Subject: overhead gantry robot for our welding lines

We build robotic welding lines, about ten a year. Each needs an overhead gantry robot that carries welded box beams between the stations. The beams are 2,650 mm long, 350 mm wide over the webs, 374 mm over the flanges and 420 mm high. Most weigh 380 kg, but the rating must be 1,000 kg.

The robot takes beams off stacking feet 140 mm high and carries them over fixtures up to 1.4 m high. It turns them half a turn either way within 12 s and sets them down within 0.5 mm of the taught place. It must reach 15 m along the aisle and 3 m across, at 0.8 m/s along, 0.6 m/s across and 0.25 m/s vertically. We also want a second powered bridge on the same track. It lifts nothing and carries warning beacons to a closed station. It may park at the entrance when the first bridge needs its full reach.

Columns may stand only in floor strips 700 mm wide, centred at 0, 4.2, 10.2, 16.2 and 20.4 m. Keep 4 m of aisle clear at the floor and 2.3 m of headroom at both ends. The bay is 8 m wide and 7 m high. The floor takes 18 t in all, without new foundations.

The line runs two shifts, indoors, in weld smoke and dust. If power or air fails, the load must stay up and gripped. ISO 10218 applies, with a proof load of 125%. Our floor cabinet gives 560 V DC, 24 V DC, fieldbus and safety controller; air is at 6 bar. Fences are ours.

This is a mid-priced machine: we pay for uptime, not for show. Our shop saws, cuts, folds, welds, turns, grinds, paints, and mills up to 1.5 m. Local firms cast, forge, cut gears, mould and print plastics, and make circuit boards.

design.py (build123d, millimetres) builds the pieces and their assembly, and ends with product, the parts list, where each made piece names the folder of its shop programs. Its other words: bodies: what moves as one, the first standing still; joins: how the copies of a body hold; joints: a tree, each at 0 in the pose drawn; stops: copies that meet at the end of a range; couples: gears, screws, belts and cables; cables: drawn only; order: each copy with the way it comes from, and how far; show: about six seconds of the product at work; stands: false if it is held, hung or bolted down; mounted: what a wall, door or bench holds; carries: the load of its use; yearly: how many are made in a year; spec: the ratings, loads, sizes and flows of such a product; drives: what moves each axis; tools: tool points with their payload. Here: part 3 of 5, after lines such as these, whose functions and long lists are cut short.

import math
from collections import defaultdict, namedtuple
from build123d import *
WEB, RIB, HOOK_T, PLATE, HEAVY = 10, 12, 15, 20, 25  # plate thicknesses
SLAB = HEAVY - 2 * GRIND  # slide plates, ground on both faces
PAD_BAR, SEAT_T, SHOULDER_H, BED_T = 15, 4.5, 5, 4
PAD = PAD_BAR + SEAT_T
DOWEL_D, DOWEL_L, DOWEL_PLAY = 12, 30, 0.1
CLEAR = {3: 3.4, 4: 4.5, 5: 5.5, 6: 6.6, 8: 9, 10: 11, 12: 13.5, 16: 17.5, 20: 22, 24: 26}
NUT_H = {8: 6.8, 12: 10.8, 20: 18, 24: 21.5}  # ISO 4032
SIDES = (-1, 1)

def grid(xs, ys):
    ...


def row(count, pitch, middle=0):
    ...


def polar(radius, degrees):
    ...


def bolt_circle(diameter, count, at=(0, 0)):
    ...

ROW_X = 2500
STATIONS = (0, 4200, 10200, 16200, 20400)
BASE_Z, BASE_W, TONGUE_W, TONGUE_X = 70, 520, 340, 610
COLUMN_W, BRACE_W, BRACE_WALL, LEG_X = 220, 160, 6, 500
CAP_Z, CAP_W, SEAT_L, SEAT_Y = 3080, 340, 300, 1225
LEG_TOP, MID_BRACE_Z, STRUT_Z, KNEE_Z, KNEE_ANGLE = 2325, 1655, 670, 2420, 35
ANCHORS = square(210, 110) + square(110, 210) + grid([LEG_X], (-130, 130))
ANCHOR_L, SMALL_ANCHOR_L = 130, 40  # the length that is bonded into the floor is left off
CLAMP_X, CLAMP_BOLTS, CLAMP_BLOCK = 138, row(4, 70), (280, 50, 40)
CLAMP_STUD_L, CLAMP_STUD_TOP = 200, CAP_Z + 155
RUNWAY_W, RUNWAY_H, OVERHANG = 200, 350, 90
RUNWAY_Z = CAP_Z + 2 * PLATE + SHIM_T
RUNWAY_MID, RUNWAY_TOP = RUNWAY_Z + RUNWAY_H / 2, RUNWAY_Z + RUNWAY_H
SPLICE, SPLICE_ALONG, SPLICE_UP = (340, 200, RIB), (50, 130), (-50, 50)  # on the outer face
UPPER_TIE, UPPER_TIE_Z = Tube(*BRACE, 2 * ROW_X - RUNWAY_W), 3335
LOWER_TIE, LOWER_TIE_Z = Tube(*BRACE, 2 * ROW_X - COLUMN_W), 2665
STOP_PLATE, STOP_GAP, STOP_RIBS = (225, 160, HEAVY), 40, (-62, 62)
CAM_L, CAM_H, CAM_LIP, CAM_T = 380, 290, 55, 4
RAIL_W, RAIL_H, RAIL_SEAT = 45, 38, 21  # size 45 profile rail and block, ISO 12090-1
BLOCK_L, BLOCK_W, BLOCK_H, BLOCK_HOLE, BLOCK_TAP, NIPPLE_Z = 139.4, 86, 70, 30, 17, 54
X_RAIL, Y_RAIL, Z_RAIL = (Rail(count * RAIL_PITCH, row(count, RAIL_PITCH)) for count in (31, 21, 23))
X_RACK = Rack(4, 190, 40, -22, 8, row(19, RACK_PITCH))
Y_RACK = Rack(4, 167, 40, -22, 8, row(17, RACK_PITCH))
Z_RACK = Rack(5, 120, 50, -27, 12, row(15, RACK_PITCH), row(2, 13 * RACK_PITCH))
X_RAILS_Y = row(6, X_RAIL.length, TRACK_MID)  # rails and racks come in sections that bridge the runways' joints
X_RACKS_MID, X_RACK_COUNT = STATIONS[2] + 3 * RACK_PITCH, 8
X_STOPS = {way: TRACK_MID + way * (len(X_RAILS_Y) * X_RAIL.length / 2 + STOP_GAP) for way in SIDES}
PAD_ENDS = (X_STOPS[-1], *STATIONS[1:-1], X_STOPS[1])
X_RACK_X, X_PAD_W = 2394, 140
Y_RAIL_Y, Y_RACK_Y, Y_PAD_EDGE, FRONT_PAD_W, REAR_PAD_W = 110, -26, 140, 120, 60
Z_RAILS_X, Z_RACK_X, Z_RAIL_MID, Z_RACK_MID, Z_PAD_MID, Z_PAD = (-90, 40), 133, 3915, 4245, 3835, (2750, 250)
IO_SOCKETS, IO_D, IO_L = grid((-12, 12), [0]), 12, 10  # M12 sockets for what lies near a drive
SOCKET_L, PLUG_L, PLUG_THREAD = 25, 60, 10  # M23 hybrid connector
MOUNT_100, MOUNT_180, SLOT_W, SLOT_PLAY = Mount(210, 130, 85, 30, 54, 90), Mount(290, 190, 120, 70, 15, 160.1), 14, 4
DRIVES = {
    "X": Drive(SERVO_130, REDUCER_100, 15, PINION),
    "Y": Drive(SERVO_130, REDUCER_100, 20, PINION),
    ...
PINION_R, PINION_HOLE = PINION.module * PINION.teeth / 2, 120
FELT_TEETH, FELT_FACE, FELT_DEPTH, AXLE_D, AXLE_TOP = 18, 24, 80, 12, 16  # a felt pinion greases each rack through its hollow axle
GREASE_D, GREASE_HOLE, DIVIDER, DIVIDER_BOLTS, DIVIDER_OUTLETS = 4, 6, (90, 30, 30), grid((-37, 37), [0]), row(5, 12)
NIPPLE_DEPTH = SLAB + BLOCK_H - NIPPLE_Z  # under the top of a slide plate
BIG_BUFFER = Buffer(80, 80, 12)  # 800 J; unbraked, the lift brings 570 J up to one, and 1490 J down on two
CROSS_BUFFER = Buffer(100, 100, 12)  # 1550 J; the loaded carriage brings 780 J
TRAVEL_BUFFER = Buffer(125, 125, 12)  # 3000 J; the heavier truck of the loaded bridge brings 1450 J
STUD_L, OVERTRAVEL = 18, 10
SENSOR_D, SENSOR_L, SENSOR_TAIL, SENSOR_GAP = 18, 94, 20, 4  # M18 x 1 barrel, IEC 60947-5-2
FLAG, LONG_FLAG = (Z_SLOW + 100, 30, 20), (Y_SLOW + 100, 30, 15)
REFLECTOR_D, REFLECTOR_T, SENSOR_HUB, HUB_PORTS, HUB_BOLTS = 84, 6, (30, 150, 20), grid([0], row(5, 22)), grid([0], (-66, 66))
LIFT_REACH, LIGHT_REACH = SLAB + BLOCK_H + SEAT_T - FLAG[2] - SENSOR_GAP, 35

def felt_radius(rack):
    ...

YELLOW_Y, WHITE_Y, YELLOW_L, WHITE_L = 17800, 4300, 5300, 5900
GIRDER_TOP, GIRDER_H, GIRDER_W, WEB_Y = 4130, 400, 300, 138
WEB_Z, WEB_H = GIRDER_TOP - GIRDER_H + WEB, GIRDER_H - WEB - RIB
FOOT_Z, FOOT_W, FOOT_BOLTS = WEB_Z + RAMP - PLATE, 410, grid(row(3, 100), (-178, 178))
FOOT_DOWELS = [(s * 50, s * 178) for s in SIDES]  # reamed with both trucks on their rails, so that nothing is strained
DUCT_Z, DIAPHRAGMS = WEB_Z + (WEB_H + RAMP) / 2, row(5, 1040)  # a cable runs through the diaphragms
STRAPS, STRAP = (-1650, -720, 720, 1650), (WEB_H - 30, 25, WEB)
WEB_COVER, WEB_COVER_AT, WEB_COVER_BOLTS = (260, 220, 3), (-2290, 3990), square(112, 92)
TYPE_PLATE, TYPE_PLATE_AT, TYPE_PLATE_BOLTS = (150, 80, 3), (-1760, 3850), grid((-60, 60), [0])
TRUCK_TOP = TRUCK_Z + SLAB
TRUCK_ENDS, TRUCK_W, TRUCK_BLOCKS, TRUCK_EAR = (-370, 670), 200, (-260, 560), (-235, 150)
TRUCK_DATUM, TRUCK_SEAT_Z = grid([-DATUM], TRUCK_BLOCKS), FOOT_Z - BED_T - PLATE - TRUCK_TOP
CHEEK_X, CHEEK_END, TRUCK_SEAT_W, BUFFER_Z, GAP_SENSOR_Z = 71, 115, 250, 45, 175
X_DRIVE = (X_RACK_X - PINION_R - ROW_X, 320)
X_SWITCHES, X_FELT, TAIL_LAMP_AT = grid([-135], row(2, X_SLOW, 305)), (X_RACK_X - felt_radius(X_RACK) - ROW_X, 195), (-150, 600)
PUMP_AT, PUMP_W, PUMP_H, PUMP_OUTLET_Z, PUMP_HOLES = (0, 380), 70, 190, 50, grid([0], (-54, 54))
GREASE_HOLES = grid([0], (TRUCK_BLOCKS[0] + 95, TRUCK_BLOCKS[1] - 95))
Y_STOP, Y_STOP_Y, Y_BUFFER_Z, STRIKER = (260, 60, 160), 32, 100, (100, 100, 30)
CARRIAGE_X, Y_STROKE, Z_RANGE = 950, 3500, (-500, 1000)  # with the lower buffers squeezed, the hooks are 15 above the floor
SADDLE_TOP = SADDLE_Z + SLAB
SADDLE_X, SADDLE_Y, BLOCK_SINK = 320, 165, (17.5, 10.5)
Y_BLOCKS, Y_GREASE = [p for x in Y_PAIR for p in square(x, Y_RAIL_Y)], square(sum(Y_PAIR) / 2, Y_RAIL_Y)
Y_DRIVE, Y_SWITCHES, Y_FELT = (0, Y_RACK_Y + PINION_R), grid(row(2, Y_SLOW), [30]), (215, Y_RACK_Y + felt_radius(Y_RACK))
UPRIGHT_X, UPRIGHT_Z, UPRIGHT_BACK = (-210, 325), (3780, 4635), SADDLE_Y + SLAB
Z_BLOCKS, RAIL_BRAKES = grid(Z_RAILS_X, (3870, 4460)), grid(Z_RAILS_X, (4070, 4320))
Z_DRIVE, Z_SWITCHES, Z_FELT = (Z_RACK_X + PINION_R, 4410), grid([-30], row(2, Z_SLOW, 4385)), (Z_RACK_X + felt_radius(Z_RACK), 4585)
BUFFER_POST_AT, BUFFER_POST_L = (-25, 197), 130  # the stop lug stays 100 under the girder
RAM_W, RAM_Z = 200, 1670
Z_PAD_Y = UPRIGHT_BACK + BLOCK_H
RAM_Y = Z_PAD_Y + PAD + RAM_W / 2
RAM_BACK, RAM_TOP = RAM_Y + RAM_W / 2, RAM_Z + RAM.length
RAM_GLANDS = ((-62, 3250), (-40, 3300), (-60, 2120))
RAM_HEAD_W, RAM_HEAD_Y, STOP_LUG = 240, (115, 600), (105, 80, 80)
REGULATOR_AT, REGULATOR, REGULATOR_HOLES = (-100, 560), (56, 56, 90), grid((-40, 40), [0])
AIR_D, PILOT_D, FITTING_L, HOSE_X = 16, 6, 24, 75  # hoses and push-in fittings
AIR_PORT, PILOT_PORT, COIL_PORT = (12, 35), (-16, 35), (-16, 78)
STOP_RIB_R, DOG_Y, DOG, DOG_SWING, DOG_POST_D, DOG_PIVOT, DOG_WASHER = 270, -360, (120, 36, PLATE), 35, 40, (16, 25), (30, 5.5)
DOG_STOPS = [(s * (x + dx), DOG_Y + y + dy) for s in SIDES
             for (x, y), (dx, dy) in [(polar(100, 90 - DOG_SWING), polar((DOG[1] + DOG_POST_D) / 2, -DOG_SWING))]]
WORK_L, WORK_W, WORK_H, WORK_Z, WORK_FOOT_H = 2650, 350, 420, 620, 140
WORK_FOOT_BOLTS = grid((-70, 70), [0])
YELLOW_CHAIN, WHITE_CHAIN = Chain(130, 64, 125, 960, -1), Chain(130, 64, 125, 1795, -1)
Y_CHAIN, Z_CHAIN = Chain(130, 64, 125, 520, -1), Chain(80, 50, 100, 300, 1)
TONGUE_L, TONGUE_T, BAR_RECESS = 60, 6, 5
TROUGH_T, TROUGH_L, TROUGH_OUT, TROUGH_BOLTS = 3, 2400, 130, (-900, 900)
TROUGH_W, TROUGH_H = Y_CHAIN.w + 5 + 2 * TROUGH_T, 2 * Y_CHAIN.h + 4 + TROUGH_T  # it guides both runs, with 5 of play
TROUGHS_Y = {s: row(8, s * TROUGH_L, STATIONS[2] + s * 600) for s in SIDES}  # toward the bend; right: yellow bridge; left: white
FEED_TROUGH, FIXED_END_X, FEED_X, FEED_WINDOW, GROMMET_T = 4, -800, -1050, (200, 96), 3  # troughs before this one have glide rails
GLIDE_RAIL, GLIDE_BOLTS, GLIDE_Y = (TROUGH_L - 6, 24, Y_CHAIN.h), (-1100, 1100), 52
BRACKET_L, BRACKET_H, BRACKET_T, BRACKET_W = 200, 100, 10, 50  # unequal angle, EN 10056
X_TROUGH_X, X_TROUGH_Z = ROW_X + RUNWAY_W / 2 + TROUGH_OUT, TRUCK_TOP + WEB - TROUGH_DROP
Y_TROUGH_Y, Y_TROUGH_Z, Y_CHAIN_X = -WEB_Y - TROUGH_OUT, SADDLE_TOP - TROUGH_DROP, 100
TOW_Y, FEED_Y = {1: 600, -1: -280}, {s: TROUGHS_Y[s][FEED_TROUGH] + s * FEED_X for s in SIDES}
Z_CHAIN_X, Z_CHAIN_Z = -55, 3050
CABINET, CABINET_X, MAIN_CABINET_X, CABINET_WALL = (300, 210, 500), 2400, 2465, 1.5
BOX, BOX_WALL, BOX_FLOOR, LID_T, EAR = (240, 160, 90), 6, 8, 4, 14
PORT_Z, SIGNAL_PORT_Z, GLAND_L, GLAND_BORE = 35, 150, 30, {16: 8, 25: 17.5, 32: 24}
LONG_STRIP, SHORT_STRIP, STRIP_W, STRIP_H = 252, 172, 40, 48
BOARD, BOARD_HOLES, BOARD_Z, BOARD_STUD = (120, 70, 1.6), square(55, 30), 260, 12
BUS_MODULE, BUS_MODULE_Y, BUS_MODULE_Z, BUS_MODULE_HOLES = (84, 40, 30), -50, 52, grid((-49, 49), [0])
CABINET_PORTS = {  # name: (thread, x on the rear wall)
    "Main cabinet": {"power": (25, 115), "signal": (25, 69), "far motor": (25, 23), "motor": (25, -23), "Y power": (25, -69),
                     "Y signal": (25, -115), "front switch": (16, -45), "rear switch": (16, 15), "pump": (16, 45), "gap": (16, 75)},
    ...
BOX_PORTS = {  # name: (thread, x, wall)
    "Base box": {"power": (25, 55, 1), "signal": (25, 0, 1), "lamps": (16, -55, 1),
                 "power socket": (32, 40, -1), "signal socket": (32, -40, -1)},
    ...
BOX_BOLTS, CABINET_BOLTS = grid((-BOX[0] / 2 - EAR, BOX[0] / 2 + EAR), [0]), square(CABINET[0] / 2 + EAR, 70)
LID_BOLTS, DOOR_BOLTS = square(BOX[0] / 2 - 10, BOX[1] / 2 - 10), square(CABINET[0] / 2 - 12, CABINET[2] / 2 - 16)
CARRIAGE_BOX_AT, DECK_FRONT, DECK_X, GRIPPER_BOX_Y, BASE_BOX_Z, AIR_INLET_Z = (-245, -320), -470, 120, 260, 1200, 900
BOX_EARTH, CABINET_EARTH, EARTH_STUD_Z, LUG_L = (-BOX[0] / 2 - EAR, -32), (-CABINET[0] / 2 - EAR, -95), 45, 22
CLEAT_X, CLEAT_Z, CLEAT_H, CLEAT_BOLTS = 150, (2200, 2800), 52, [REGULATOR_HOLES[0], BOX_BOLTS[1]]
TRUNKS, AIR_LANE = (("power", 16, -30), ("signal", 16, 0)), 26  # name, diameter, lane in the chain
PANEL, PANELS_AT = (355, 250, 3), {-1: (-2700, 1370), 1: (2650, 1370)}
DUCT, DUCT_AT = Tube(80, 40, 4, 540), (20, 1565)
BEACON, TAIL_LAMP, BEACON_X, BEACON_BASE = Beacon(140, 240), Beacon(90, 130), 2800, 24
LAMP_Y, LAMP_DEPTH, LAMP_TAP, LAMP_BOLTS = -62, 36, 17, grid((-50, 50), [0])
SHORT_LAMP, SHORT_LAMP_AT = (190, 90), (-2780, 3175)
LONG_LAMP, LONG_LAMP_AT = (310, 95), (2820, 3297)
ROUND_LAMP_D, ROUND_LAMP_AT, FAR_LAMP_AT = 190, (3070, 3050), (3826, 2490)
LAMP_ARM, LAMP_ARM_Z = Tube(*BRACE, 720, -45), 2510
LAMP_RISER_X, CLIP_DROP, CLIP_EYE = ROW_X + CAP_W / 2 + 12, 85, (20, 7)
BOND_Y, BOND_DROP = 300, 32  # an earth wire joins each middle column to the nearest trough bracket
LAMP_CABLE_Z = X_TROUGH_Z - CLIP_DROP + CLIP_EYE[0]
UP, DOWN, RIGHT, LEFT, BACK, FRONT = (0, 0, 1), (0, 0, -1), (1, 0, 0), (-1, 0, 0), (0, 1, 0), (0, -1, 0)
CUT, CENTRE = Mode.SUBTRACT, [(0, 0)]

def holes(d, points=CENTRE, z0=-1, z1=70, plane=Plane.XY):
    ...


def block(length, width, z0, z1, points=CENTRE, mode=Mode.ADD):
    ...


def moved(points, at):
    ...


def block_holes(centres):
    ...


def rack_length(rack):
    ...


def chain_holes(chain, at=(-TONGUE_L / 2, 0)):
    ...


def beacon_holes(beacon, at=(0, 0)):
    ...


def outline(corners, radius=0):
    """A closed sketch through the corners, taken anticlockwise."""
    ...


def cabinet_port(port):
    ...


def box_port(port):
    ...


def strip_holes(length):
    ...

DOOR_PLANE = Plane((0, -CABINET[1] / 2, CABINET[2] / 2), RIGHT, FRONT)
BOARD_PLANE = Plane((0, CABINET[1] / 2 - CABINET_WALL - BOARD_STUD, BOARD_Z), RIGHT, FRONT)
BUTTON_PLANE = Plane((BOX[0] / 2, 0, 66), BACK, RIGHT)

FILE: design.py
# ================================================================ the work
def make_workpiece():
    with BuildPart() as p:
        a, b = WORK_L / 2, WORK_W / 2 + RIB
        extrude(outline([(270 - a, -b), (a, -b), (a, b), (-a, b), (-a, b - 100)]), WORK_H)
        block(WORK_L, WORK_W - 2 * WEB, RIB, WORK_H - RIB, mode=CUT)
        block(WORK_L, 2 * RIB, RIB, WORK_H - RIB, grid([0], (-b, b)), CUT)  # the flanges overhang the webs
        block(RIB, 2 * b, 0, WORK_H, grid((-405, 355, a - RIB / 2), [0]))  # bulkheads
        with BuildSketch(Plane.XZ.offset(WORK_W / 2)), Locations((-615, 180)):
            RectangleRounded(250, 250, 60)
            RectangleRounded(140, 130, 15, mode=CUT)
        extrude(amount=RIB)
    return p.part


def make_work_foot():
    with BuildPart() as p:
        block(180, 300, 0, PLATE)
        block(90, 280, PLATE, WORK_FOOT_H)
        holes(CLEAR[12], WORK_FOOT_BOLTS)
    return p.part


# ================================================================ placing, joining and the order of assembly
PLACES, BODIES, MOTORS, SOCKETS = defaultdict(list), defaultdict(list), {}, {}
JOINS, JOINTS, STOPS, COUPLES, CABLES = [], [], [], [], []
AIR, EARTH, GREASE = {"finish": "blue plastic"}, {"finish": "#8db600 plastic"}, {"finish": "grey plastic"}
OIL = {"finish": "grey plastic"}  # microbore hose, 400 bar


def seat(origin, z=UP, x=RIGHT):
    return Plane(origin, x, z).location


def listed(vector, digits=3):
    return [round(v, digits) + 0.0 for v in vector]


class Stage:
    """A frame of reference on a body. What is fitted through it is placed, named and entered in its steps of assembly."""

    def __init__(self, body, at=Location(), steps=None):
        self.body, self.at, self.steps = body, at, [] if steps is None else steps

    def within(self, place=Location(), body=None):
        return Stage(body or self.body, self.at * place, self.steps)

    def aside(self, place=Location(), body=None):
        return Stage(body or self.body, self.at * place)

    def point(self, x=0, y=0, z=0):
        return (self.at * Pos(x, y, z)).position

    def way(self, vector):
        return self.point(*vector) - self.point()

    def spots(self, *points, radius=0):
        return [(self.body, self.point(*p), radius) for p in points]

    def copy(self, piece, place=Location()):
        PLACES[piece].append(self.at * place)
        BODIES[self.body].append(f"{piece}-{len(PLACES[piece])}")
        return BODIES[self.body][-1]

    def put(self, copies, way=UP, travel=60):
        """way is where they come from, or a list of moves from their place outward."""
        if isinstance(way, list):
            self.steps.append({"put": copies, "path": [listed(self.way(move)) for move in way]})
        else:
            self.steps.append({"put": copies, "from": listed(self.way(way), 6), "travel": travel})

    def fit(self, piece, places=Location(), way=UP, travel=60, weld=()):
        copies = [self.copy(piece, place) for place in (places if isinstance(places, list) else [places])]
        self.put(copies, way, travel)
        JOINS.extend([copy, other, "weld"] for copy in copies for other in weld)  # MAG fillet welds; beads left off
        return copies if isinstance(places, list) else copies[0]

    def pour(self, piece, on):
        """A moulded seat has the origin of the copy that it is bonded to."""
        name, _, number = on.rpartition("-")
        copy = self.copy(piece, self.at.inverse() * PLACES[name][int(number) - 1])
        self.steps.append({"put": [copy], "in_place": "poured"})
        JOINS.append([copy, on, "glue"])

    def screws(self, d, length, points, z=0, way=UP, kind="Screw", past=2):
        places = [seat((x, y, z), way) for x, y in points]
        return self.fit(f"{kind} M{d}x{length}", places, way, length + past)

    def take(self, name, other, way=UP, travel=60):
        self.steps.append({"group": name, "steps": other.steps})
        self.put([f"@{name}"], way, travel)

    def joint(self, name, kind, moves, axis, **more):
        JOINTS.append({"name": name, "type": kind, "on": self.body, "moves": moves, "at": listed(self.point()),
                       "axis": listed(self.way(axis)), **more})


def copies_of(piece):
    return [f"{piece}-{k + 1}" for k in range(len(PLACES[piece]))]


def fit_rails(stage, piece, rail, places):
    for place in places:
        stage.fit(piece, place)
        stage.within(place).screws(12, 40, grid(rail.holes, [0]), RAIL_SEAT)


def fit_racks(stage, piece, rack, count):
    """Butted sections along the stage's x axis. Gives each copy with its frame."""
    sections = []
    for x in row(count, rack_length(rack)):
        section = stage.within(Pos(x, 0))
        sections.append((section.fit(piece), section))
        section.screws(rack.bolt, {8: 50, 12: 55}[rack.bolt], grid(rack.holes, [rack.hole_y]), rack.face - rack.bolt - 1)
    return sections


def fit_dowels(stage, points, pressed_in, way=UP):
    """Half on each side of the stage's z = 0. Across a joint, the holes are reamed through both pieces once these are lined up."""
    pins = stage.fit("Dowel", [Pos(x, y, -DOWEL_L / 2) for x, y in points], way, 70)
    JOINS.extend([pin, pressed_in, "press"] for pin in pins)


def fit_panel(stage, piece, at, y, bolts):
    """A sheet on a face that looks to the front."""
    panel = stage.within(seat((at[0], y, at[1]), FRONT))
    panel.fit(piece)
    panel.screws(6, 10, bolts, PANEL[2], kind="Button screw")


def fit_end_washer(shaft_stage, shaft):
    face = -shaft.length - 1 - shaft.washer_t
    shaft_stage.fit(f"End washer M{shaft.screw}", Pos(0, 0, face), DOWN, 40)
    shaft_stage.screws(shaft.screw, shaft.screw_l, CENTRE, face, DOWN)


def fit_gear(shaft_stage, piece, shaft, z=0):
    """Key, gear, end washer and screw on a shaft whose shoulder is the stage's origin."""
    shaft_stage.fit(f"Key {shaft.key_w}x{shaft.key_h}", way=RIGHT, travel=12)
    gear = shaft_stage.fit(piece, Pos(0, 0, z), DOWN, 100)
    fit_end_washer(shaft_stage, shaft)
    return gear


def fit_gearmotor(unit, name, axis, gear_piece, turn=0, plug=0):
    """Reducer, gear and servo on a plate whose underside is the stage's z = 0. Gives the gear and the plug's cable end."""
    servo, reducer, ratio, _ = DRIVES[axis]
    output = unit.within(Pos(0, 0, PLATE) * Rot(0, 0, turn), f"{name} output")
    rotor = output.within(Pos(0, 0, reducer.length), f"{name} rotor")
    motor = unit.within(Pos(0, 0, PLATE + reducer.length) * Rot(0, 0, plug))
    sun, carrier = rotor.copy(f"{axis} reducer input"), output.copy(f"{axis} reducer output")
    unit.put([unit.copy(f"{axis} reducer case", Pos(0, 0, PLATE)), sun, carrier], UP, 130)
    sunk = 0 if axis == "Jaw" else reducer.bolt + 0.5
    unit.screws(reducer.bolt, 25 if sunk else 30, bolt_circle(reducer.circle, 4), sunk, DOWN)
    shoulder = output.within(Pos(0, 0, -reducer.shoulder))
    gear = fit_gear(shoulder, gear_piece, reducer.shaft) if reducer.shaft.key_w else shoulder.fit(gear_piece, way=DOWN, travel=120)
    size = f"Servo {servo.flange}"
    MOTORS[name] = [motor.copy(f"{size} stator"), rotor.copy(f"{size} rotor")]
    tail = motor.within(Pos(0, 0, servo.stator + servo.brake))
    rear = [motor.copy(f"{size} brake", Pos(0, 0, servo.stator)), tail.copy(f"{size} encoder"), tail.copy(f"{size} drive")]
    unit.put(MOTORS[name] + rear, UP, 100)
    motor.screws(servo.bolt, servo.screw, bolt_circle(servo.circle, 4), 1.5 * servo.bolt)
    SOCKETS[name] = [tail.spots((*at, servo.drive + IO_L + 40), (*at, servo.drive + IO_L)) for at in IO_SOCKETS]
    socket = tail.within(seat((0, servo.flange / 2 + SOCKET_L - PLUG_THREAD, servo.drive / 2), BACK))
    socket.fit("Motor plug", travel=20)
    unit.joint(output.body, "hinge", output.body, UP)
    motor.joint(rotor.body, "hinge", rotor.body, UP)
    COUPLES.append({"follows": rotor.body, "drive": output.body, "ratio": ratio, "between": [sun, carrier], "unit": True})
    return gear, socket.spots((0, 0, PLUG_L + 65), (0, 0, PLUG_L))


def fit_drive(stage, name, axis, joint, mate, ratio, turn=0, plug=0):
    """A gearmotor on its slotted plate, its pinion in mesh with what lies toward the stage's -y."""
    plate, mount = ("Lift reducer plate", MOUNT_180) if axis == "Z" else ("Reducer plate", MOUNT_100)
    unit = stage.aside()
    unit.fit(plate)
    pinion, lead = fit_gearmotor(unit, name, axis, {"Z": "Lift pinion", "C": "Slewing pinion"}.get(axis, "Pinion"), turn, plug)
    way = [(0, 0, 60), (-20, 0, 0), (0, 0, 80)] if axis == "Z" else UP  # the lift drive comes in over the cross drive's plate
    stage.take(f"{name} drive", unit, way, 140)
    for s in SIDES:
        slots = grid([s * mount.slot_x], (-mount.slot_y, mount.slot_y))
        stage.fit("Washer M12", [Pos(x, y, PLATE) for x, y in slots], travel=10)
        stage.screws(12, 40, slots, PLATE + 2.5, past=DRIVES[axis].reducer.length)
    rack_set = {} if axis == "C" else {"unit": True}
    COUPLES.insert(-1, {"follows": f"{name} output", "drive": joint, "ratio": ratio, "between": [pinion, mate], **rack_set})
    return lead


def mesh(stage, travel, rack, sections, radius):
    """For a pinion at the stage's origin: its section of rack, ratio and phase. travel: its way as the joint's value rises."""
    along, mate = min((((section.at.inverse() * stage.at).position.X, copy) for copy, section in sections), key=lambda a: abs(a[0]))
    turn = -math.degrees((along + rack_length(rack) / 2) % (math.pi * rack.module) / radius)
    return mate, -math.degrees(stage.way(RIGHT).dot(Vector(travel)) / radius), turn


def fit_rack_drive(stage, name, axis, joint, travel, rack, sections, plug):
    return fit_drive(stage, name, axis, joint, *mesh(stage, travel, rack, sections, PINION_R), plug)


def fit_felt(stage, name, joint, travel, rack, sections):
    """A felt pinion under a slide plate, in mesh with what lies toward the stage's -y. Gives the end of its grease line."""
    mate, ratio, turn = mesh(stage, travel, rack, sections, felt_radius(rack))
    wheel = stage.within(Rot(0, 0, turn), f"{name} felt")
    felt = wheel.copy(f"Felt pinion m{rack.module}")
    stage.put([stage.copy(f"Felt axle m{rack.module}"), felt], DOWN)
    stage.fit("Nut M12", travel=20)
    stage.joint(wheel.body, "hinge", wheel.body, UP)
    COUPLES.append({"follows": wheel.body, "drive": joint, "ratio": ratio, "between": [felt, mate]})
    return stage.spots((0, 0, PUMP_OUTLET_Z), (0, 0, AXLE_TOP))


def fit_pump(stage):
    """Gives the end of its cable."""
    stage.fit("Grease pump", travel=200)
    stage.screws(6, 16, PUMP_HOLES, LID_T)
    return stage.spots((0, 0, PUMP_H + 70), (0, 0, PUMP_H))


def fit_divider(stage, feed, ends):
    """A progressive divider shares the grease of one line among five."""
    stage.fit("Grease divider", travel=30)
    stage.screws(6, 40, DIVIDER_BOLTS, DIVIDER[2])
    y, z = DIVIDER[1] / 2, DIVIDER[2] / 2
    lay(GREASE_D, feed, stage.spots((0, -y - 25, z), (0, -y, z)), **GREASE)
    for x, end in zip(DIVIDER_OUTLETS, ends):
        lay(GREASE_D, stage.spots((x, y, z), (x, y + 44 - abs(x), z)), end, **GREASE)


def fit_chain(stage, piece, chain):
    """Gives the way through the chain's bend and free run for a lane across it."""
    stage.fit(piece, travel=150)
    stage.screws(8, 16, chain_holes(chain), TONGUE_T)
    apex, free = chain.run + chain.radius, chain.h / 2
    lying = free + 2 * chain.turn * chain.radius

    def through(lane=None):
        if lane is None:
            return stage.spots((chain.run - 0.4 * chain.h - 1, 0, lying))
        return stage.spots((apex, lane, lying), (apex, lane, free), radius=chain.radius)

    return through


def fit_fixed_end(stage, piece, chain, sheet):
    """Bolted through a sheet whose face is the stage's z = 0. Gives the way through its clamp for a lane."""
    stage.fit(piece, travel=TROUGH_H)
    stage.screws(8, 20, chain_holes(chain), TONGUE_T)
    stage.fit("Nut M8", [seat((*at, -sheet), DOWN) for at in chain_holes(chain)], DOWN, 15)
    a = chain.h / 2
    return lambda lane=None: stage.spots((a, 0, a)) if lane is None else stage.spots((-a, lane, a), (2 * a, lane, a))


def fit_glands(stage, ports, plane, depth):
    """Gives, for a port's name, the way from its terminal to a distance outside the wall."""
    for name, port in ports.items():
        piece = {"power socket": "Base socket", "signal socket": "Signal socket"}.get(name, f"Gland M{port[0]}")
        stage.within(plane(port).location).fit(piece, travel=12)

    def lead(name, out):
        wall = stage.within(plane(ports[name]).location)
        if plane is cabinet_port and ports[name][0] == 16:
            x, y = ports[name][1], BOARD_PLANE.origin.Y - BOARD[2] - 4
            inner = stage.spots((x / 2, y, BOARD_Z - BOARD[1] / 2 + 4), (x / 2, y, BOARD_Z - 55), (x, y - 20, SIGNAL_PORT_Z))
        else:
            inner = wall.spots((0, 0, (STRIP_W - depth) / 2))
        return inner + wall.spots((0, 0, out))

    return lead


def fit_earth(stage, spot):
    """From the strip's earth terminal to the enclosure's stud, and from there to a screw of its own in the steelwork."""
    (x, y), wall, z = spot, spot[0] + EAR, EARTH_STUD_Z
    stage.fit("Earth lug", Pos(x, y), FRONT, 30)
    stage.screws(6, 10, [spot], 1, kind="Button screw")
    lay(3, stage.spots((wall + 45, -STRIP_W / 2, z), (wall + 45, y, z), (wall + 14, y, z)), **EARTH)
    lay(4, stage.spots((wall - 3, y - 5, z), (wall - 3, y - 42, z), (x, y - 42, 3), (x, y - LUG_L, 3)), **EARTH)

def fit_bus_module(stage, way):
    """One loom brings it 24 V, the fieldbus and the signals from the strip."""
    module, z = stage.within(Pos(0, BUS_MODULE_Y, BUS_MODULE_Z)), BUS_MODULE[2] - 4
    module.fit("Bus module", way=way, travel=90)
    module.screws(4, 10, BUS_MODULE_HOLES, LID_T)
    lay(6, module.spots((0, BUS_MODULE[1] / 2, z)), stage.spots((0, 0, BUS_MODULE_Z + z), (0, 0, BOX_FLOOR + STRIP_H)))


def fit_cabinet(stage, name):
    stage.fit(name)
    stage.screws(6, 12, CABINET_BOLTS, LID_T)
    stage.fit("Long terminal strip", Pos(0, 0, BOX_FLOOR), [(0, 0, 60), (0, -200, 0)])
    stage.screws(4, 10, strip_holes(LONG_STRIP), BOX_FLOOR + LID_T)
    board, door = stage.within(BOARD_PLANE.location), stage.within(DOOR_PLANE.location)
    board.fit("Signal board", travel=220)
    board.screws(3, 8, BOARD_HOLES, BOARD[2])
    lead = fit_glands(stage, CABINET_PORTS[name], cabinet_port, CABINET[1])
    fit_earth(stage, CABINET_EARTH)
    fit_bus_module(stage, FRONT)
    door.fit("Cabinet door")
    door.screws(5, 12, DOOR_BOLTS, 2)
    edge, top = 4 - BOARD[0] / 2, BOX_FLOOR + STRIP_H
    lay(6, stage.spots((-96, 0, top), (-96, 0, top + 60)), board.spots((-96, -60, 6), (-96, 0, 6), (edge, 0, 6)))
    return lead


def fit_box(stage, name):
    stage.fit(name)
    stage.screws(6, 12, BOX_BOLTS, LID_T)
    stage.fit("Short terminal strip", Pos(0, 0, BOX_FLOOR), UP, 90)
    stage.screws(4, 10, strip_holes(SHORT_STRIP), BOX_FLOOR + LID_T)
    lead = fit_glands(stage, BOX_PORTS[name], box_port, BOX[1])
    if name == "Base box":
        button = stage.within(BUTTON_PLANE.location)
        button.fit("Stop button", travel=30)
        lay(3, button.spots((0, 0, -24), (0, 0, -48)), stage.spots((BOX[0] / 2 - 48, 0, BOX_FLOOR + STRIP_H)))
    fit_earth(stage, BOX_EARTH)
    fit_bus_module(stage, UP)
    stage.fit("Box lid", Pos(0, 0, BOX[2]), UP, 30)
    stage.screws(5, 12, LID_BOLTS, BOX[2] + LID_T)
    return lead


def fit_lamp(stage, piece, at, y=LAMP_Y):
    lamp = stage.within(seat((at[0], y - WEB, at[1]), FRONT))
    sealed = [lamp.copy(piece), lamp.copy(f"{piece} lens")]
    lamp.put(sealed)
    JOINS.append([*sealed, "glue"])  # the lamp comes with its lens bonded on
    lamp.screws(6, 25, LAMP_BOLTS, -WEB, DOWN)
    return lambda x=0: lamp.spots((x, 0, -70), (x, 0, 0))


def fit_beacon(stage, piece, beacon, way=1):
    stage.put([stage.copy(piece), stage.copy(f"{piece} lens")])
    stage.screws(6, 16, beacon_holes(beacon), LID_T)
    return stage.spots((0, way * (beacon.d / 2 + 35), 14), (0, way * beacon.d / 2, 14))


def fit_sensor(stage, piece, reach):
    stage.fit(piece, travel=reach + 2)
    tail = SENSOR_L + SENSOR_TAIL - reach
    return stage.spots((0, 0, tail + 22), (0, 0, tail))


def fit_air_unit(stage, piece):
    """Gives the way into a port on its +y side."""
    stage.fit(piece)
    stage.screws(6, 12, REGULATOR_HOLES, LID_T)
    y = REGULATOR[1] / 2 + FITTING_L
    return lambda port, out: stage.spots((port[0], y + out, port[1]), (port[0], y, port[1]))


def lay(d, *legs, finish="black rubber"):
    """A cable along straight legs, each corner rounded to its own radius or to three diameters."""
    corners, through = [corner for leg in legs for corner in leg], []
    for k, (body, at, radius) in enumerate(corners):
        before, after = at - corners[max(k - 1, 0)][1], corners[min(k + 1, len(corners) - 1)][1] - at
        if 0 < k < len(corners) - 1:
            room = min(before.length / (1.1 if k == 1 else 2), after.length / (1.1 if k == len(corners) - 2 else 2))
            back = min((radius or 3.2 * d) * math.tan(math.radians(before.get_angle(after) / 2)), room)
            a, b = before.normalized(), after.normalized()
            cosine = (a + b).length / 2
            crown = [(at + (b - a) * back / (2 + 2 * cosine), a + b)] if back > 40 else []
            ends = [(at - a * back, a), *crown, (at + b * back, b)]
        else:
            ends = [(at, before + after)]
        for point, way in ends:
            if not through or (point - Vector(through[-1][1])).length > 1:
                through.append([body, listed(point, 1), listed(way.normalized(), 5)])
    CABLES.append({"d": d, "finish": finish, "through": through})


# ---------------------------------------------------------------- the frame
SIDE_NAME = {-1: "left", 1: "right"}
Feed = namedtuple("Feed", "base fixed_end")


def cleat_places(s):
    return [seat((s * CLEAT_X, COLUMN_W / 2, z), BACK, (s, 0, 0)) for z in CLEAT_Z]


def build_column(site, s, y):
    foot = site.within(Pos(s * ROW_X, y) * Rot(0, 0, 90 - 90 * s))
    shop = site.aside(Pos(s * ROW_X, y))
    out, a = shop.within(Rot(0, 0, 90 - 90 * s)), COLUMN_W / 2
    base = out.fit("Base plate", Pos(0, 0, BASE_Z - HEAVY))
    column = out.fit("Column", Pos(0, 0, BASE_Z) * Rot(0, 0, 180), weld=[base])
    for k in range(4):
        out.within(Rot(0, 0, 90 * k)).fit("Rib", seat((a, RIB / 2, BASE_Z), FRONT), RIGHT, weld=[base, column])
    leg = out.fit("Leg", Pos(LEG_X, 0, BASE_Z), weld=[base])
    for piece, place in (("Strut", seat((a, 0, STRUT_Z), RIGHT, UP)),
                         ("Middle brace", seat((a, 0, MID_BRACE_Z), (1, 0, -1), (1, 0, 1))),
                         ("Upper brace", seat((LEG_X, 0, LEG_TOP), (-1, 0, 1), (1, 0, 1)))):
        brace = out.fit(piece, place, BACK, 220, weld=[column, leg])
    bays = [way for way in SIDES if STATIONS[0] < y + way < STATIONS[-1]]
    top = shop.fit("Middle cap" if len(bays) == 2 else "End cap", Pos(0, 0, CAP_Z) * Rot(0, 0, 90 - 90 * bays[-1]), weld=[column])
    run, rise = polar(1, KNEE_ANGLE)
    knees = [seat((0, way * a, KNEE_Z), (0, way * run, rise), (0, -way * rise, run)) for way in bays]
    shop.fit("Knee brace", knees, (-s, 0, 0), 280, weld=[column, top])
    if y == STATIONS[0]:
        shop.fit("Duct", Pos(s * DUCT_AT[0], -a - DUCT.h / 2, DUCT_AT[1]), FRONT, weld=[column])
        shop.fit("Mount bar", seat((PANELS_AT[s][0] - s * ROW_X, -a, PANELS_AT[s][1]), FRONT), FRONT, weld=[column])
    if (s, y) == (1, STATIONS[1]):
        root = LEG_X + LEG_TOP + BRACE_W / math.sqrt(2) - LAMP_ARM_Z
        arm = shop.fit("Lamp arm", seat((root, 0, LAMP_ARM_Z), RIGHT, UP), RIGHT, weld=[brace])
        shop.fit("Far lamp bracket", seat((FAR_LAMP_AT[0] - ROW_X, -BRACE_W / 2, FAR_LAMP_AT[1]), FRONT), FRONT, weld=[arm])
    if y == STATIONS[2]:
        heights = (BASE_BOX_Z, AIR_INLET_Z) if s > 0 else (BASE_BOX_Z,)
        shop.fit("Mount bar", [seat((0, a, z), BACK, LEFT) for z in heights] + cleat_places(s), BACK, weld=[column])
    foot.fit("Anchor nut", [Pos(*at, BASE_Z - HEAVY - NUT_H[24]) for at in ANCHORS], UP, ANCHOR_L)  # these level the column
    site.take(f"{SIDE_NAME[s]} column {STATIONS.index(y) + 1}", shop, UP, ANCHOR_L)
    for side in SIDES:
        foot.fit("Anchor nut", [Pos(*at, BASE_Z) for at in ANCHORS if side * at[1] > 0], UP, 65)


def trough_place(s, y):
    return Pos(s * X_TROUGH_X, y, X_TROUGH_Z) * Rot(0, 0, 90 * s)


def bracket_place(x=0):
    return seat((x - BRACKET_W / 2, TROUGH_OUT, 0), RIGHT, FRONT)


PADS = {1: ("End pad", "Middle pad", "Mirrored middle pad", "Far pad"),
        -1: ("Left end pad", "Mirrored middle pad", "Middle pad", "Left far pad")}
BRIDGE_ENDS = {way: end + way * (TRAVEL_BUFFER.length + OVERTRAVEL) for way, end in zip(SIDES, TRUCK_ENDS)}
BRIDGE_LIMITS = {way: X_STOPS[way] - BRIDGE_ENDS[way] for way in SIDES}
BRIDGE_PITCH = BRIDGE_ENDS[1] - BRIDGE_ENDS[-1] - OVERTRAVEL


def build_runway(site, s, bay):
    """A section carries the sole plate at its far end; the next section rests on that and is spliced to it. Gives its pad."""
    near, far, x, out = STATIONS[bay], STATIONS[bay + 1], s * ROW_X, (s, 0, 0)
    end = {0: -1, len(STATIONS) - 2: 1}.get(bay, 0)
    kind, shop = "End" if end else "Middle", site.aside()
    beam = shop.fit(f"{kind} runway", seat((x, far, RUNWAY_MID), FRONT, out) if end < 0 else seat((x, near, RUNWAY_MID), BACK, out))
    pad_at = Pos(x + s * (X_PAD_W - RUNWAY_W) / 2, sum(PAD_ENDS[bay:bay + 2]) / 2, RUNWAY_TOP)
    pad = shop.fit(PADS[s][bay], pad_at * Rot(0, 0, 90 * s), weld=[beam])
    seats = [near] * (end < 0) + [near + SEAT_Y, far - SEAT_Y, far]
    shop.fit("Sole plate", [Pos(x, y, RUNWAY_Z - PLATE) for y in seats], DOWN, weld=[beam])
    brackets = [trough_place(s, y + dy) * bracket_place() for y in TROUGHS_Y[s] for dy in TROUGH_BOLTS if near < y + dy < far]
    shop.fit("Trough bracket", brackets, out, weld=[beam])
    if end:
        way = (0, end, 0)
        shop.fit("Runway lid", seat((x, (near if end < 0 else far) + end * OVERHANG, RUNWAY_MID), way), way, weld=[beam])
        stop = shop.within(Pos(x, X_STOPS[end], RUNWAY_TOP) * Rot(0, 0, 90 * end))
        plate = stop.fit("Stop plate", seat((0, 0, STOP_PLATE[0] / 2), RIGHT, UP), weld=[beam])
        stop.fit("Rib", [seat((HEAVY, y + RIB / 2, 0), FRONT) for y in STOP_RIBS], weld=[beam, plate])
    if end < 0:
        at = LONG_LAMP_AT if s > 0 else SHORT_LAMP_AT
        shop.fit(f"{SIDE_NAME[s].title()} lamp bracket", seat((at[0], LAMP_Y, at[1]), FRONT), out, weld=[beam])
    site.fit("Shim", [Pos(x, y, CAP_Z + PLATE) for y in seats])
    site.take(f"{SIDE_NAME[s]} runway {bay + 1}", shop, UP, 300)
    clamps = grid((x - CLAMP_X, x + CLAMP_X), seats)
    site.fit("Clamp block", [Pos(*at, RUNWAY_Z) * Rot(0, 0, 90) for at in clamps], FRONT, SEAT_L)
    studs = [(cx, cy + dy) for cx, cy in clamps for dy in CLAMP_BOLTS]
    site.fit("Clamp stud", [Pos(*at, CLAMP_STUD_TOP) for at in studs], DOWN, CLAMP_STUD_TOP - CAP_Z + 2)
    site.fit("Clamp nut", [seat((*at, CAP_Z), DOWN) for at in studs], DOWN)
    if bay:
        splice = site.within(seat((x + s * RUNWAY_W / 2, near, RUNWAY_MID), out, BACK))
        splice.fit("Splice plate", way=(0, s, 0), travel=RUNWAY_H)
        splice.screws(10, 25, grid([way * z for way in SIDES for z in SPLICE_ALONG], SPLICE_UP), SPLICE[2])
    return pad


def build_track(site, s):
    """One side's rails, blocks and racks. The blocks slide on where a middle rail is left out till last. Gives the racks."""
    def on_pad(y, x=ROW_X, turn=90):
        return Pos(s * x, y, RUNWAY_TOP + PAD) * Rot(0, 0, turn)

    gap = X_RAILS_Y[len(X_RAILS_Y) // 2]
    fit_rails(site, "X rail", X_RAIL, [on_pad(y) for y in X_RAILS_Y if y != gap])
    for colour, at, way in (("white", WHITE_Y, 1), ("yellow", YELLOW_Y, -1)):
        for y in TRUCK_BLOCKS[::way]:
            off_rail = gap - way * (X_RAIL.length / 2 - BLOCK_L) - at - y
            site.within(body=f"{colour} bridge").fit("Guide block", on_pad(at + y), [(0, off_rail, 0), (0, 0, 250)])
    fit_rails(site, "X rail", X_RAIL, [on_pad(gap)])
    return fit_racks(site.within(on_pad(X_RACKS_MID, X_RACK_X, 90 * s)), "X rack", X_RACK, X_RACK_COUNT)


def build_troughs(site, s):
    """One side's troughs, cleats and earth bond. Gives the way through the chain's fixed end."""
    for k, y in enumerate(TROUGHS_Y[s]):
        shop = site.aside(trough_place(s, y))
        shop.fit("Feed trough" if k == FEED_TROUGH else "Short trough" if (s, y) == (-1, TROUGHS_Y[s][-1]) else "Trough")
        if k < FEED_TROUGH:
            for side in SIDES:
                shop.fit("Glide rail", Pos(0, side * GLIDE_Y, TROUGH_T) * Rot(0, 0, 90 - 90 * side), travel=TROUGH_H)
                shop.screws(6, 10, grid(GLIDE_BOLTS, [side * GLIDE_Y]), 0, DOWN, "Button screw")
        if k == FEED_TROUGH:
            JOINS.append([shop.fit("Grommet", Pos(FEED_X, 0), travel=TROUGH_H), copies_of("Feed trough")[-1], "glue"])
            fixed_end = fit_fixed_end(shop.within(Pos(FIXED_END_X, 0, TROUGH_T)), "Fixed end", Y_CHAIN, TROUGH_T)
        site.take(f"{SIDE_NAME[s]} trough {k + 1}", shop)
        site.within(trough_place(s, y)).screws(6, 10, grid(TROUGH_BOLTS, [0]), TROUGH_T, kind="Button screw")
    clip = bracket_place() * seat((BRACKET_T, CLIP_DROP, BRACKET_W / 2), RIGHT, FRONT)
    clips = [trough_place(s, y + dy) * clip for y in TROUGHS_Y[s] for dy in TROUGH_BOLTS if y + dy < STATIONS[2]]
    site.fit("Cable clip", clips, (s, 0, 0))
    site.fit("Button screw M6x10", [place * Pos(0, 0, 3) for place in clips], (s, 0, 0))
    for place in cleat_places(s):
        bar = site.within(Pos(s * ROW_X, STATIONS[2] + WEB) * place)
        bar.fit("Column cleat")
        bar.screws(6, 60, CLEAT_BOLTS, CLEAT_H)
    y, z, x = STATIONS[2] + s * BOND_Y, X_TROUGH_Z - BOND_DROP, s * (ROW_X + CAP_W / 2 + 5)
    lugs = [site.within(seat(bar.point(*BOX_EARTH), BACK)),
            site.within(seat((s * (ROW_X + RUNWAY_W / 2 + BRACKET_T), y, z), (s, 0, 0), DOWN))]
    for lug in lugs:
        lug.fit("Earth lug")
        lug.screws(6, 10, CENTRE, 1, kind="Button screw")
    column, runway = (lug.spots((0, -LUG_L - 50, 3), (0, -LUG_L, 3)) for lug in lugs)
    y = runway[0][1].Y
    lay(4, column[::-1], site.spots((x, column[0][1].Y, CAP_Z - 100), (x, y, CAP_Z - 60), (x, y, z)), runway, **EARTH)
    return fixed_end


def build_frame(site):
    """Gives each side's rack sections, and its feed: the leads of the base box and the way through the chain's fixed end."""
    feet = [Pos(s * ROW_X, y) * Rot(0, 0, 90 - 90 * s) for s in SIDES for y in STATIONS]
    site.fit("Anchor", [foot * Pos(*at, ANCHOR_L) for foot in feet for at in ANCHORS])
    for s, y in grid(SIDES, STATIONS):
        build_column(site, s, y)
    pads = [(PADS[s][bay], build_runway(site, s, bay)) for s, bay in grid(SIDES, range(len(STATIONS) - 1))]
    for end, y, columns, beams in ((-1, STATIONS[0], (1, 6), (1, 3)), (1, STATIONS[-1], (5, 10), (2, 4))):
        lower = seat((-LOWER_TIE.length / 2, y + end * 10, LOWER_TIE_Z), RIGHT, (0, end, 0))
        upper = seat((-UPPER_TIE.length / 2, y, UPPER_TIE_Z), RIGHT, (0, end, 0))
        site.fit("Lower tie", lower, (0, end, 0), 300, weld=[f"Column-{k}" for k in columns])
        site.fit("Upper tie", upper, (0, end, 0), 300, weld=[f"End runway-{k}" for k in beams])
    for piece, pad in pads:  # on the standing frame, level and parallel across the joints
        site.pour(f"{piece} seat", pad)
    for end, beam in ((-1, 3), (1, 4)):  # set from the faces of the moulded seats, and welded along the lower edge, away from the resin
        y = BRIDGE_LIMITS[end] + X_SWITCHES[end < 0][1] + end * CAM_L / 2
        cam = seat((ROW_X - RUNWAY_W / 2, y, RUNWAY_TOP + PAD - SENSOR_GAP), LEFT, BACK)
        site.fit("Trip cam", cam, weld=[f"End runway-{beam}"])
    racks, bases, ends = {}, {}, {}
    for s in SIDES:
        racks[s], ends[s] = build_track(site, s), build_troughs(site, s)
        bases[s] = fit_box(site.within(seat((s * ROW_X, STATIONS[2] + COLUMN_W / 2 + WEB, BASE_BOX_Z), BACK, LEFT)), "Base box")
        fit_panel(site, "Blue panel" if s > 0 else "Pale panel", PANELS_AT[s], -COLUMN_W / 2 - WEB, BOX_BOLTS)
    build_lamps(site, bases)
    return racks, {s: Feed(bases[s], ends[s]) for s in SIDES}


RISER_Y = STATIONS[2] + COLUMN_W / 2 + WEB + PORT_Z  # the cables climb behind the middle columns


def build_lamps(site, bases):
    short, long = fit_lamp(site, "Short lamp", SHORT_LAMP_AT), fit_lamp(site, "Long lamp", LONG_LAMP_AT)
    near, far = fit_lamp(site, "Round lamp", ROUND_LAMP_AT), fit_lamp(site, "Round lamp", FAR_LAMP_AT, STATIONS[1] - BRACE_W / 2)
    clear, wall, behind = LAMP_RISER_X, ROW_X + RUNWAY_W / 2 + BRACKET_T + CLIP_EYE[1], STATIONS[1] + BRACE_W / 2 + 8

    def feed(s, y):
        riser = [(clear, RISER_Y, CLEAT_Z[0] - 150), (clear, RISER_Y, LAMP_CABLE_Z), (wall, RISER_Y - 300, LAMP_CABLE_Z), (wall, y, LAMP_CABLE_Z)]
        return bases[s]("lamps", 500) + site.spots(*((s * x, y, z) for x, y, z in riser))

    def down_arm(y):
        return site.spots((clear, y, LAMP_CABLE_Z), (clear, y, 2660), (2840, y, LAMP_ARM_Z), (FAR_LAMP_AT[0] - 60, y, LAMP_ARM_Z))

    lay(6, feed(-1, 250), short())
    lay(6, feed(1, behind + 110), down_arm(behind + 10), far(3.5))
    onward = site.spots((wall, behind - 100, LAMP_CABLE_Z), (wall, 250, LAMP_CABLE_Z))
    lay(6, far(-3.5)[::-1], down_arm(behind)[::-1], onward, long(-3.5))
    lay(6, long(3.5)[::-1], near())


# ---------------------------------------------------------------- the bridges
def build_truck(bridge, colour, s, racks, fed):
    """Gives the cable ends on this truck. The right one has the switches. The fed one has the chain and the gap sensor,
    which looks at a reflector on the other bridge; the two sensors so lie on opposite runways."""
    truck, name = bridge.within(Pos(s * ROW_X, 0, TRUCK_TOP)), f"{colour} {SIDE_NAME[s]}"
    facing, joint = -1 if colour == "yellow" else 1, f"{colour} travel"
    shop = truck.aside()
    plate = shop.fit("Truck plate" if s > 0 else "Left truck plate", Pos(0, 0, -SLAB))
    cheeks = shop.fit("Truck cheek", [seat((x, 0, 0), RIGHT, BACK) for x in (-CHEEK_X, CHEEK_X - RIB)], weld=[plate])
    shop.fit("Truck seat", Pos(0, 0, TRUCK_SEAT_Z), weld=cheeks)
    ends = {way: seat((0, y - way * PLATE, 0), (0, way, 0), (-way, 0, 0)) for way, y in zip(SIDES, TRUCK_ENDS)}
    for way, place in ends.items():
        piece = "Buffer plate" if way != facing else "Sensor plate" if fed else "Reflector plate"
        shop.fit(piece, place, (0, way, 0), weld=[plate, *cheeks])
    tow = Pos(s * (X_TROUGH_X - ROW_X), TOW_Y[s]) * Rot(0, 0, 90 * s)
    if fed:
        shop.fit("Tow arm", tow, (s, 0, 0), weld=[plate, cheeks[s > 0]])
    if s > 0:
        fit_dowels(shop.within(Pos(0, 0, -SLAB)), TRUCK_DATUM, plate, DOWN)
    felt = fit_felt(shop.within(Pos(s * X_FELT[0], X_FELT[1]) * Rot(0, 0, 90 * s)), name, joint, BACK, X_RACK, racks[s])
    truck.take(f"{name} truck", shop)
    truck.screws(10, 40, block_holes(grid([0], TRUCK_BLOCKS)))
    for place in ends.values():
        truck.within(place).fit("Travel buffer", Pos(0, BUFFER_Z, PLATE), travel=25)
    drive = truck.within(Pos(s * X_DRIVE[0], X_DRIVE[1]) * Rot(0, 0, 90 * s))
    leads = {"motor": fit_rack_drive(drive, name, "X", joint, BACK, X_RACK, racks[s], -90 * s)}
    pump, outlet = truck.within(Pos(*PUMP_AT)), PUMP_OUTLET_Z
    leads["pump"] = fit_pump(pump)
    lay(GREASE_D, pump.spots((-s * 25, -PUMP_W / 2, outlet)), truck.spots((-s * 25, X_FELT[1], outlet)), felt, **GREASE)
    for way, (_, y), block_y in zip(SIDES, GREASE_HOLES, TRUCK_BLOCKS):
        down = truck.spots((0, y, outlet), (0, y, -NIPPLE_DEPTH), (0, block_y - way * BLOCK_L / 2, -NIPPLE_DEPTH))
        lay(GREASE_D, pump.spots((0, way * PUMP_W / 2, outlet)), down, **GREASE)
    if s > 0:
        front, leads["rear switch"] = (fit_sensor(truck.within(Pos(*at)), "Limit switch", SENSOR_L) for at in X_SWITCHES)
        leads["front switch"] = truck.spots((X_SWITCHES[0][0], FOOT_W / 2 + 25, CHEEK_END), (*X_SWITCHES[0], CHEEK_END)) + front
    eye = truck.within(ends[facing] * Pos(0, GAP_SENSOR_Z))
    if fed:
        leads["gap"] = fit_sensor(eye.within(Rot(180, 0, 0)), "Light sensor", LIGHT_REACH)
        leads["chain"] = fit_chain(truck.within(tow * Pos(TONGUE_L / 2, 0, WEB)), f"{colour.title()} bridge chain",
                                   YELLOW_CHAIN if colour == "yellow" else WHITE_CHAIN)
    else:
        eye.fit("Reflector", Pos(0, 0, PLATE))
        eye.screws(6, 16, CENTRE, PLATE + REFLECTOR_T)
    if colour == "white":
        leads["tail"] = fit_beacon(truck.within(Pos(s * TAIL_LAMP_AT[0], TAIL_LAMP_AT[1])), "Tail lamp", TAIL_LAMP, -1)
    return leads


Y_STOP_X = Y_STROKE / 2 + SADDLE_X + STRIKER[2] + OVERTRAVEL + CROSS_BUFFER.length
Y_TROUGH = Pos(TROUGH_L / 2, Y_TROUGH_Y, Y_TROUGH_Z)


def build_girder(bridge, colour, length):
    """The box is welded upside down and closed by its bottom flange. Gives the way through it, from right to left."""
    shop, top_z = bridge.aside(), GIRDER_TOP - RIB
    top = shop.fit(f"{colour} top flange", Pos(0, 0, top_z))
    ribs = shop.fit("Diaphragm", [seat((x - WEB / 2, 0, WEB_Z), RIGHT, BACK) for x in DIAPHRAGMS], DOWN, weld=[top])
    webs = [shop.fit(f"{colour} {piece}", seat((0, s * (WEB_Y - WEB), WEB_Z), (0, s, 0), (-s, 0, 0)), (0, s, 0), weld=[top, *ribs])
            for s, piece in zip(SIDES, ("front web", "web"))]
    bottom = shop.fit(f"{colour} bottom flange", Pos(0, 0, WEB_Z - WEB), DOWN, 150, weld=webs)
    ends = [seat((s * (length / 2 - 2 * WEB), 0, DUCT_Z), (s, 0, 0), BACK) for s in SIDES]
    for s, end in zip(SIDES, ends):  # ramp and foot are welded through from both sides: this seam takes the box's torsion
        foot = shop.fit(f"{colour} foot", Pos(s * ROW_X, 0, FOOT_Z) * Rot(0, 0, 90 - 90 * s), DOWN, weld=[bottom, *webs])
        shop.fit(f"{colour} girder end", end, (s, 0, 0), weld=[top, foot, *webs])
    if colour == "White":
        shop.fit("Web strap", [seat((x, -WEB_Y, WEB_Z + WEB_H / 2), FRONT, UP) for x in STRAPS], FRONT, weld=webs[:1])
    else:
        front = shop.fit("Front pad", Pos(0, FRONT_PAD_W / 2 - Y_PAD_EDGE, GIRDER_TOP), weld=[top])
        rear = shop.fit("Rear pad", Pos(0, Y_PAD_EDGE - REAR_PAD_W / 2, GIRDER_TOP) * Rot(0, 0, 180), weld=[top])
        shop.fit("Stop post", [seat((s * (Y_STOP_X + Y_STOP[1] / 2), 0, GIRDER_TOP), UP, BACK) for s in SIDES], weld=[top])
        flags = [Pos(x + s * (Y_STROKE + LONG_FLAG[0]) / 2, y, GIRDER_TOP) for s, (x, y) in zip(SIDES, Y_SWITCHES[::-1])]
        shop.fit("Long flag", flags, weld=[top])
        shop.fit("Yellow trough bracket", [Y_TROUGH * bracket_place(x) for x in TROUGH_BOLTS], FRONT, weld=webs[:1])
        shop.pour("Front pad seat", front)
        shop.pour("Rear pad seat", rear)
    truck_seats = copies_of("Truck seat")[-2:]
    for truck_seat in truck_seats:
        bridge.pour("Foot bed", truck_seat)
    bridge.take(f"{colour.lower()} girder", shop, UP, 400)
    bridge.screws(16, 45, [p for s in SIDES for p in moved(FOOT_BOLTS, (s * ROW_X, 0))], FOOT_Z + PLATE)
    for s, truck_seat in zip(SIDES, truck_seats):
        fit_dowels(bridge.within(Pos(s * ROW_X, 0, FOOT_Z - BED_T / 2)), FOOT_DOWELS, truck_seat)
    for end in ends:
        bridge.within(end).fit("Gland M25", Pos(0, 0, WEB), travel=20)
    reach = length / 2 + 80
    return bridge.spots((reach, 225, DUCT_Z), (reach, 0, DUCT_Z), (-reach, 0, DUCT_Z), (-reach, 225, DUCT_Z))


def drop(lead, name, end, d):
    """A cable from a cabinet's port straight back, then down to a part on the truck."""
    start = lead(name, 0)[-1][1]
    lay(d, lead(name, max(end[0][1].Y - start.Y, 80)), end)


def feed_way(site, s, feed, lane):
    """Up the middle column, along under the trough, through its grommet and into the chain's fixed end."""
    x, under, end = s * (X_TROUGH_X - lane), X_TROUGH_Z - BRACKET_W - 25, feed.fixed_end(lane)
    return site.spots((x, RISER_Y + AIR_LANE - lane, CLEAT_Z[0] - 350), (x, RISER_Y, CLEAT_Z[0] - 60), (x, RISER_Y, under),
                      (x, FEED_Y[s] - s * 90, under), (x, FEED_Y[s] + s * 45, end[0][1].Z)) + end


def feed_bridge(site, bridge, s, feed, chain, cabinet):
    for name, d, lane in TRUNKS:
        x, y = s * (X_TROUGH_X - lane), 450 + 1.5 * lane
        climb = bridge.spots((x, y, TRUCK_TOP + WEB + Y_CHAIN.h / 2), (x, y, GIRDER_TOP + PORT_Z))
        out = site.spots((feed.base(name, 0)[-1][1].X, RISER_Y + AIR_LANE - lane, BASE_BOX_Z + 340))
        lay(d, feed.base(name, 80), out, feed_way(site, s, feed, lane), chain(lane), climb, cabinet(name, y - CABINET[1] / 2)[::-1])
    lay(Y_CHAIN.h - 12, feed.fixed_end(), chain(), finish="black plastic")


def build_white_bridge(site, racks, feed):
    bridge = site.within(Pos(0, WHITE_Y), "white bridge")
    trucks = {s: build_truck(bridge, "white", s, racks, s < 0) for s in SIDES}
    duct = build_girder(bridge, "White", WHITE_L)
    fit_panel(bridge, "Web cover", WEB_COVER_AT, -WEB_Y, WEB_COVER_BOLTS)
    cabinets = {s: fit_cabinet(bridge.within(Pos(s * CABINET_X, 0, GIRDER_TOP)), f"{SIDE_NAME[s].title()} cabinet") for s in SIDES}
    feed_bridge(site, bridge, -1, feed, trucks[-1].pop("chain"), cabinets[-1])
    lay(16, cabinets[1]("link", 120), duct, cabinets[-1]("link", 120)[::-1])
    for s in SIDES:
        beacon = fit_beacon(bridge.within(Pos(s * BEACON_X, 0, GIRDER_TOP)), "Beacon", BEACON)
        lay(6, cabinets[s]("beacon", 70), bridge.spots((s * BEACON_X, 175, GIRDER_TOP + 30)), beacon)
        for name, end in trucks[s].items():
            drop(cabinets[s], name, end, 13 if name == "motor" else 6)


def build_yellow_bridge(site, racks, feed):
    bridge = site.within(Pos(0, YELLOW_Y), "yellow bridge")
    trucks = {s: build_truck(bridge, "yellow", s, racks, s > 0) for s in SIDES}
    duct = build_girder(bridge, "Yellow", YELLOW_L)
    fit_panel(bridge, "Type plate", TYPE_PLATE_AT, -WEB_Y, TYPE_PLATE_BOLTS)
    pads, carriage = bridge.within(Pos(0, 0, GIRDER_TOP + PAD)), bridge.within(Pos(CARRIAGE_X, 0), "carriage")
    rails = {s: [Pos(s * Y_RAIL.length / 2, side * Y_RAIL_Y) for side in SIDES] for s in SIDES}
    fit_rails(pads, "Y rail", Y_RAIL, rails[1])
    for x, y in sorted(Y_BLOCKS, reverse=True):  # they slide on from the middle of the girder
        carriage.fit("Guide block", Pos(x, y, GIRDER_TOP + PAD), [(-CARRIAGE_X - x - BLOCK_L, 0, 0), (0, 0, 200)])
    fit_rails(pads, "Y rail", Y_RAIL, rails[-1])
    y_racks = fit_racks(pads.within(Pos(0, Y_RACK_Y)), "Y rack", Y_RACK, 2)
    bridge.fit("Yellow trough", Y_TROUGH, travel=200)
    bridge.within(Y_TROUGH).screws(6, 10, grid(TROUGH_BOLTS, [0]), TROUGH_T, kind="Button screw")
    fixed_end = fit_fixed_end(bridge.within(Pos(Y_CHAIN_X, Y_TROUGH_Y, Y_TROUGH_Z + TROUGH_T)), "Fixed end", Y_CHAIN, TROUGH_T)
    y_chain, box, air = build_carriage(carriage, y_racks)
    for s in SIDES:
        bridge.within(seat((s * Y_STOP_X, Y_STOP_Y, GIRDER_TOP + Y_BUFFER_Z), (-s, 0, 0), UP)).fit("Cross buffer", travel=25)
    cabinet = fit_cabinet(bridge.within(Pos(MAIN_CABINET_X, 0, GIRDER_TOP)), "Main cabinet")
    x_chain = trucks[1].pop("chain")
    feed_bridge(site, bridge, 1, feed, x_chain, cabinet)
    lay(13, cabinet("far motor", 120), duct, bridge.spots((-2600, 540, DUCT_Z)), trucks[-1]["motor"])
    socket, pump = SOCKETS["yellow left"][0], trucks[-1]["pump"]
    lay(6, socket[::-1], bridge.spots((-ROW_X, PUMP_AT[1], socket[0][1].Z)), pump)
    gap = trucks[1].pop("gap")
    lay(6, cabinet("gap", 70), bridge.spots((2670, 175, 4230), (2670, -222, 3880), (ROW_X, -222, gap[0][1].Z)), gap[1:])
    for name, end in trucks[1].items():
        drop(cabinet, name, end, 13 if name == "motor" else 6)
    lying, free = y_chain()[0][1].Z, SADDLE_TOP + Y_CHAIN.h / 2

    def to_carriage(x, z, lane):
        """Over the girder, back between web and trough, and round into the trough's open end."""
        y, level = -WEB_Y - 28, lying + 25 - lane
        turn = bridge.spots((x, y, z), (x, y, level), (-110 + lane, y, level), (-110 + lane, Y_TROUGH_Y + lane, lying))
        return turn + fixed_end(lane) + y_chain(lane) + carriage.spots((20, Y_TROUGH_Y + lane, free))

    for (name, d, lane), x, z, out in zip(TRUNKS, (2250, 2274), (GIRDER_TOP + 185, GIRDER_TOP + 210), (170, 110)):
        y = CABINET[1] / 2 + out
        lay(d, cabinet(f"Y {name}", out), bridge.spots((x, y, z)), to_carriage(x, z, lane), box(name, 70)[::-1])
    lay(Y_CHAIN.h - 12, fixed_end(), y_chain(), finish="black plastic")
    inlet = fit_air_unit(site.within(seat((ROW_X, RISER_Y - PORT_Z, AIR_INLET_Z), BACK, LEFT)), "Air inlet")
    x, high = X_TROUGH_X - AIR_LANE, GIRDER_TOP + 240
    climb = bridge.spots((x, 495, TRUCK_TOP + WEB + Y_CHAIN.h / 2), (x, 495, high), (2298, 495, high))
    lay(AIR_D, inlet(AIR_PORT, 60)[::-1], site.spots((x, RISER_Y, AIR_INLET_Z + 130)), feed_way(site, 1, feed, AIR_LANE), x_chain(AIR_LANE),
        climb, to_carriage(2298, high, AIR_LANE), air, **AIR)


# ---------------------------------------------------------------- carriage, ram and gripper
def z_place(x, y, z):
    """On the ram's front: x along the lift, downward, and z toward the girder."""
    return seat((x, y, z), FRONT, DOWN)

def build_ram(shop):
    """Gives the rack's section."""
    ram = shop.fit("Ram", Pos(0, RAM_Y, RAM_Z))
    pad = shop.fit("Ram pad", z_place(0, RAM_Y - RAM_W / 2, Z_PAD_MID), FRONT, weld=[ram])
    shop.fit("Ram head", Pos(0, RAM_Y, RAM_TOP), weld=[ram])
    under = shop.within(Pos(0, RAM_Y, RAM_Z - SLAB))
    foot = under.fit("Ram foot", way=DOWN, weld=[ram])
    under.fit("Dog post", seat((0, DOG_Y, 0), DOWN), DOWN, weld=[foot])  # the posts go on once the foot is faced
    under.fit("Dog stop", [seat((*at, 0), DOWN) for at in DOG_STOPS], DOWN, weld=[foot])
    lug_z = UPRIGHT_Z[0] - BUFFER_POST_L - BIG_BUFFER.length - Z_RANGE[1] - OVERTRAVEL - STOP_LUG[2]
    shop.fit("Stop lug", Pos(BUFFER_POST_AT[0], Z_PAD_Y + SEAT_T - STOP_LUG[0] / 2, lug_z) * Rot(0, 0, 90), FRONT, weld=[pad])
    flags = [z_place(x, Z_PAD_Y + SEAT_T, z - end - s * FLAG[0] / 2) for s, end, (x, z) in zip(SIDES, Z_RANGE, Z_SWITCHES)]
    shop.fit("Flag", flags, FRONT, weld=[pad])
    shop.fit("Chain pad", seat((Z_CHAIN_X, RAM_BACK, Z_CHAIN_Z + TONGUE_L / 2), BACK, DOWN), BACK, weld=[ram])
    for s in SIDES:
        shop.pour(f"{SIDE_NAME[s].title()} ram seat", pad)
    shop.fit("Gland M25", [seat((x, RAM_BACK, z), BACK) for x, z in RAM_GLANDS], BACK, 12)
    fit_rails(shop.within(z_place(0, Z_PAD_Y, Z_RAIL_MID)), "Z rail", Z_RAIL, [Pos(0, x) for x in Z_RAILS_X])
    line = shop.within(z_place(Z_RACK_X, Z_PAD_Y, Z_RACK_MID))
    rack = fit_racks(line, "Z rack", Z_RACK, 1)
    fit_dowels(line, grid(Z_RACK.dowels, [Z_RACK.hole_y]), pad)
    off_rail = Z_RAIL_MID - (Z_RAIL.length + BLOCK_L) / 2 - 3
    for x, z in sorted(Z_BLOCKS + RAIL_BRAKES, key=lambda at: -at[1]):
        piece, spare = ("Rail brake", 20) if (x, z) in RAIL_BRAKES else ("Guide block", 0)
        shop.within(body="carriage").fit(piece, z_place(x, Z_PAD_Y, z), [(0, 0, off_rail + spare - z), (0, -200, 0)])
    return rack
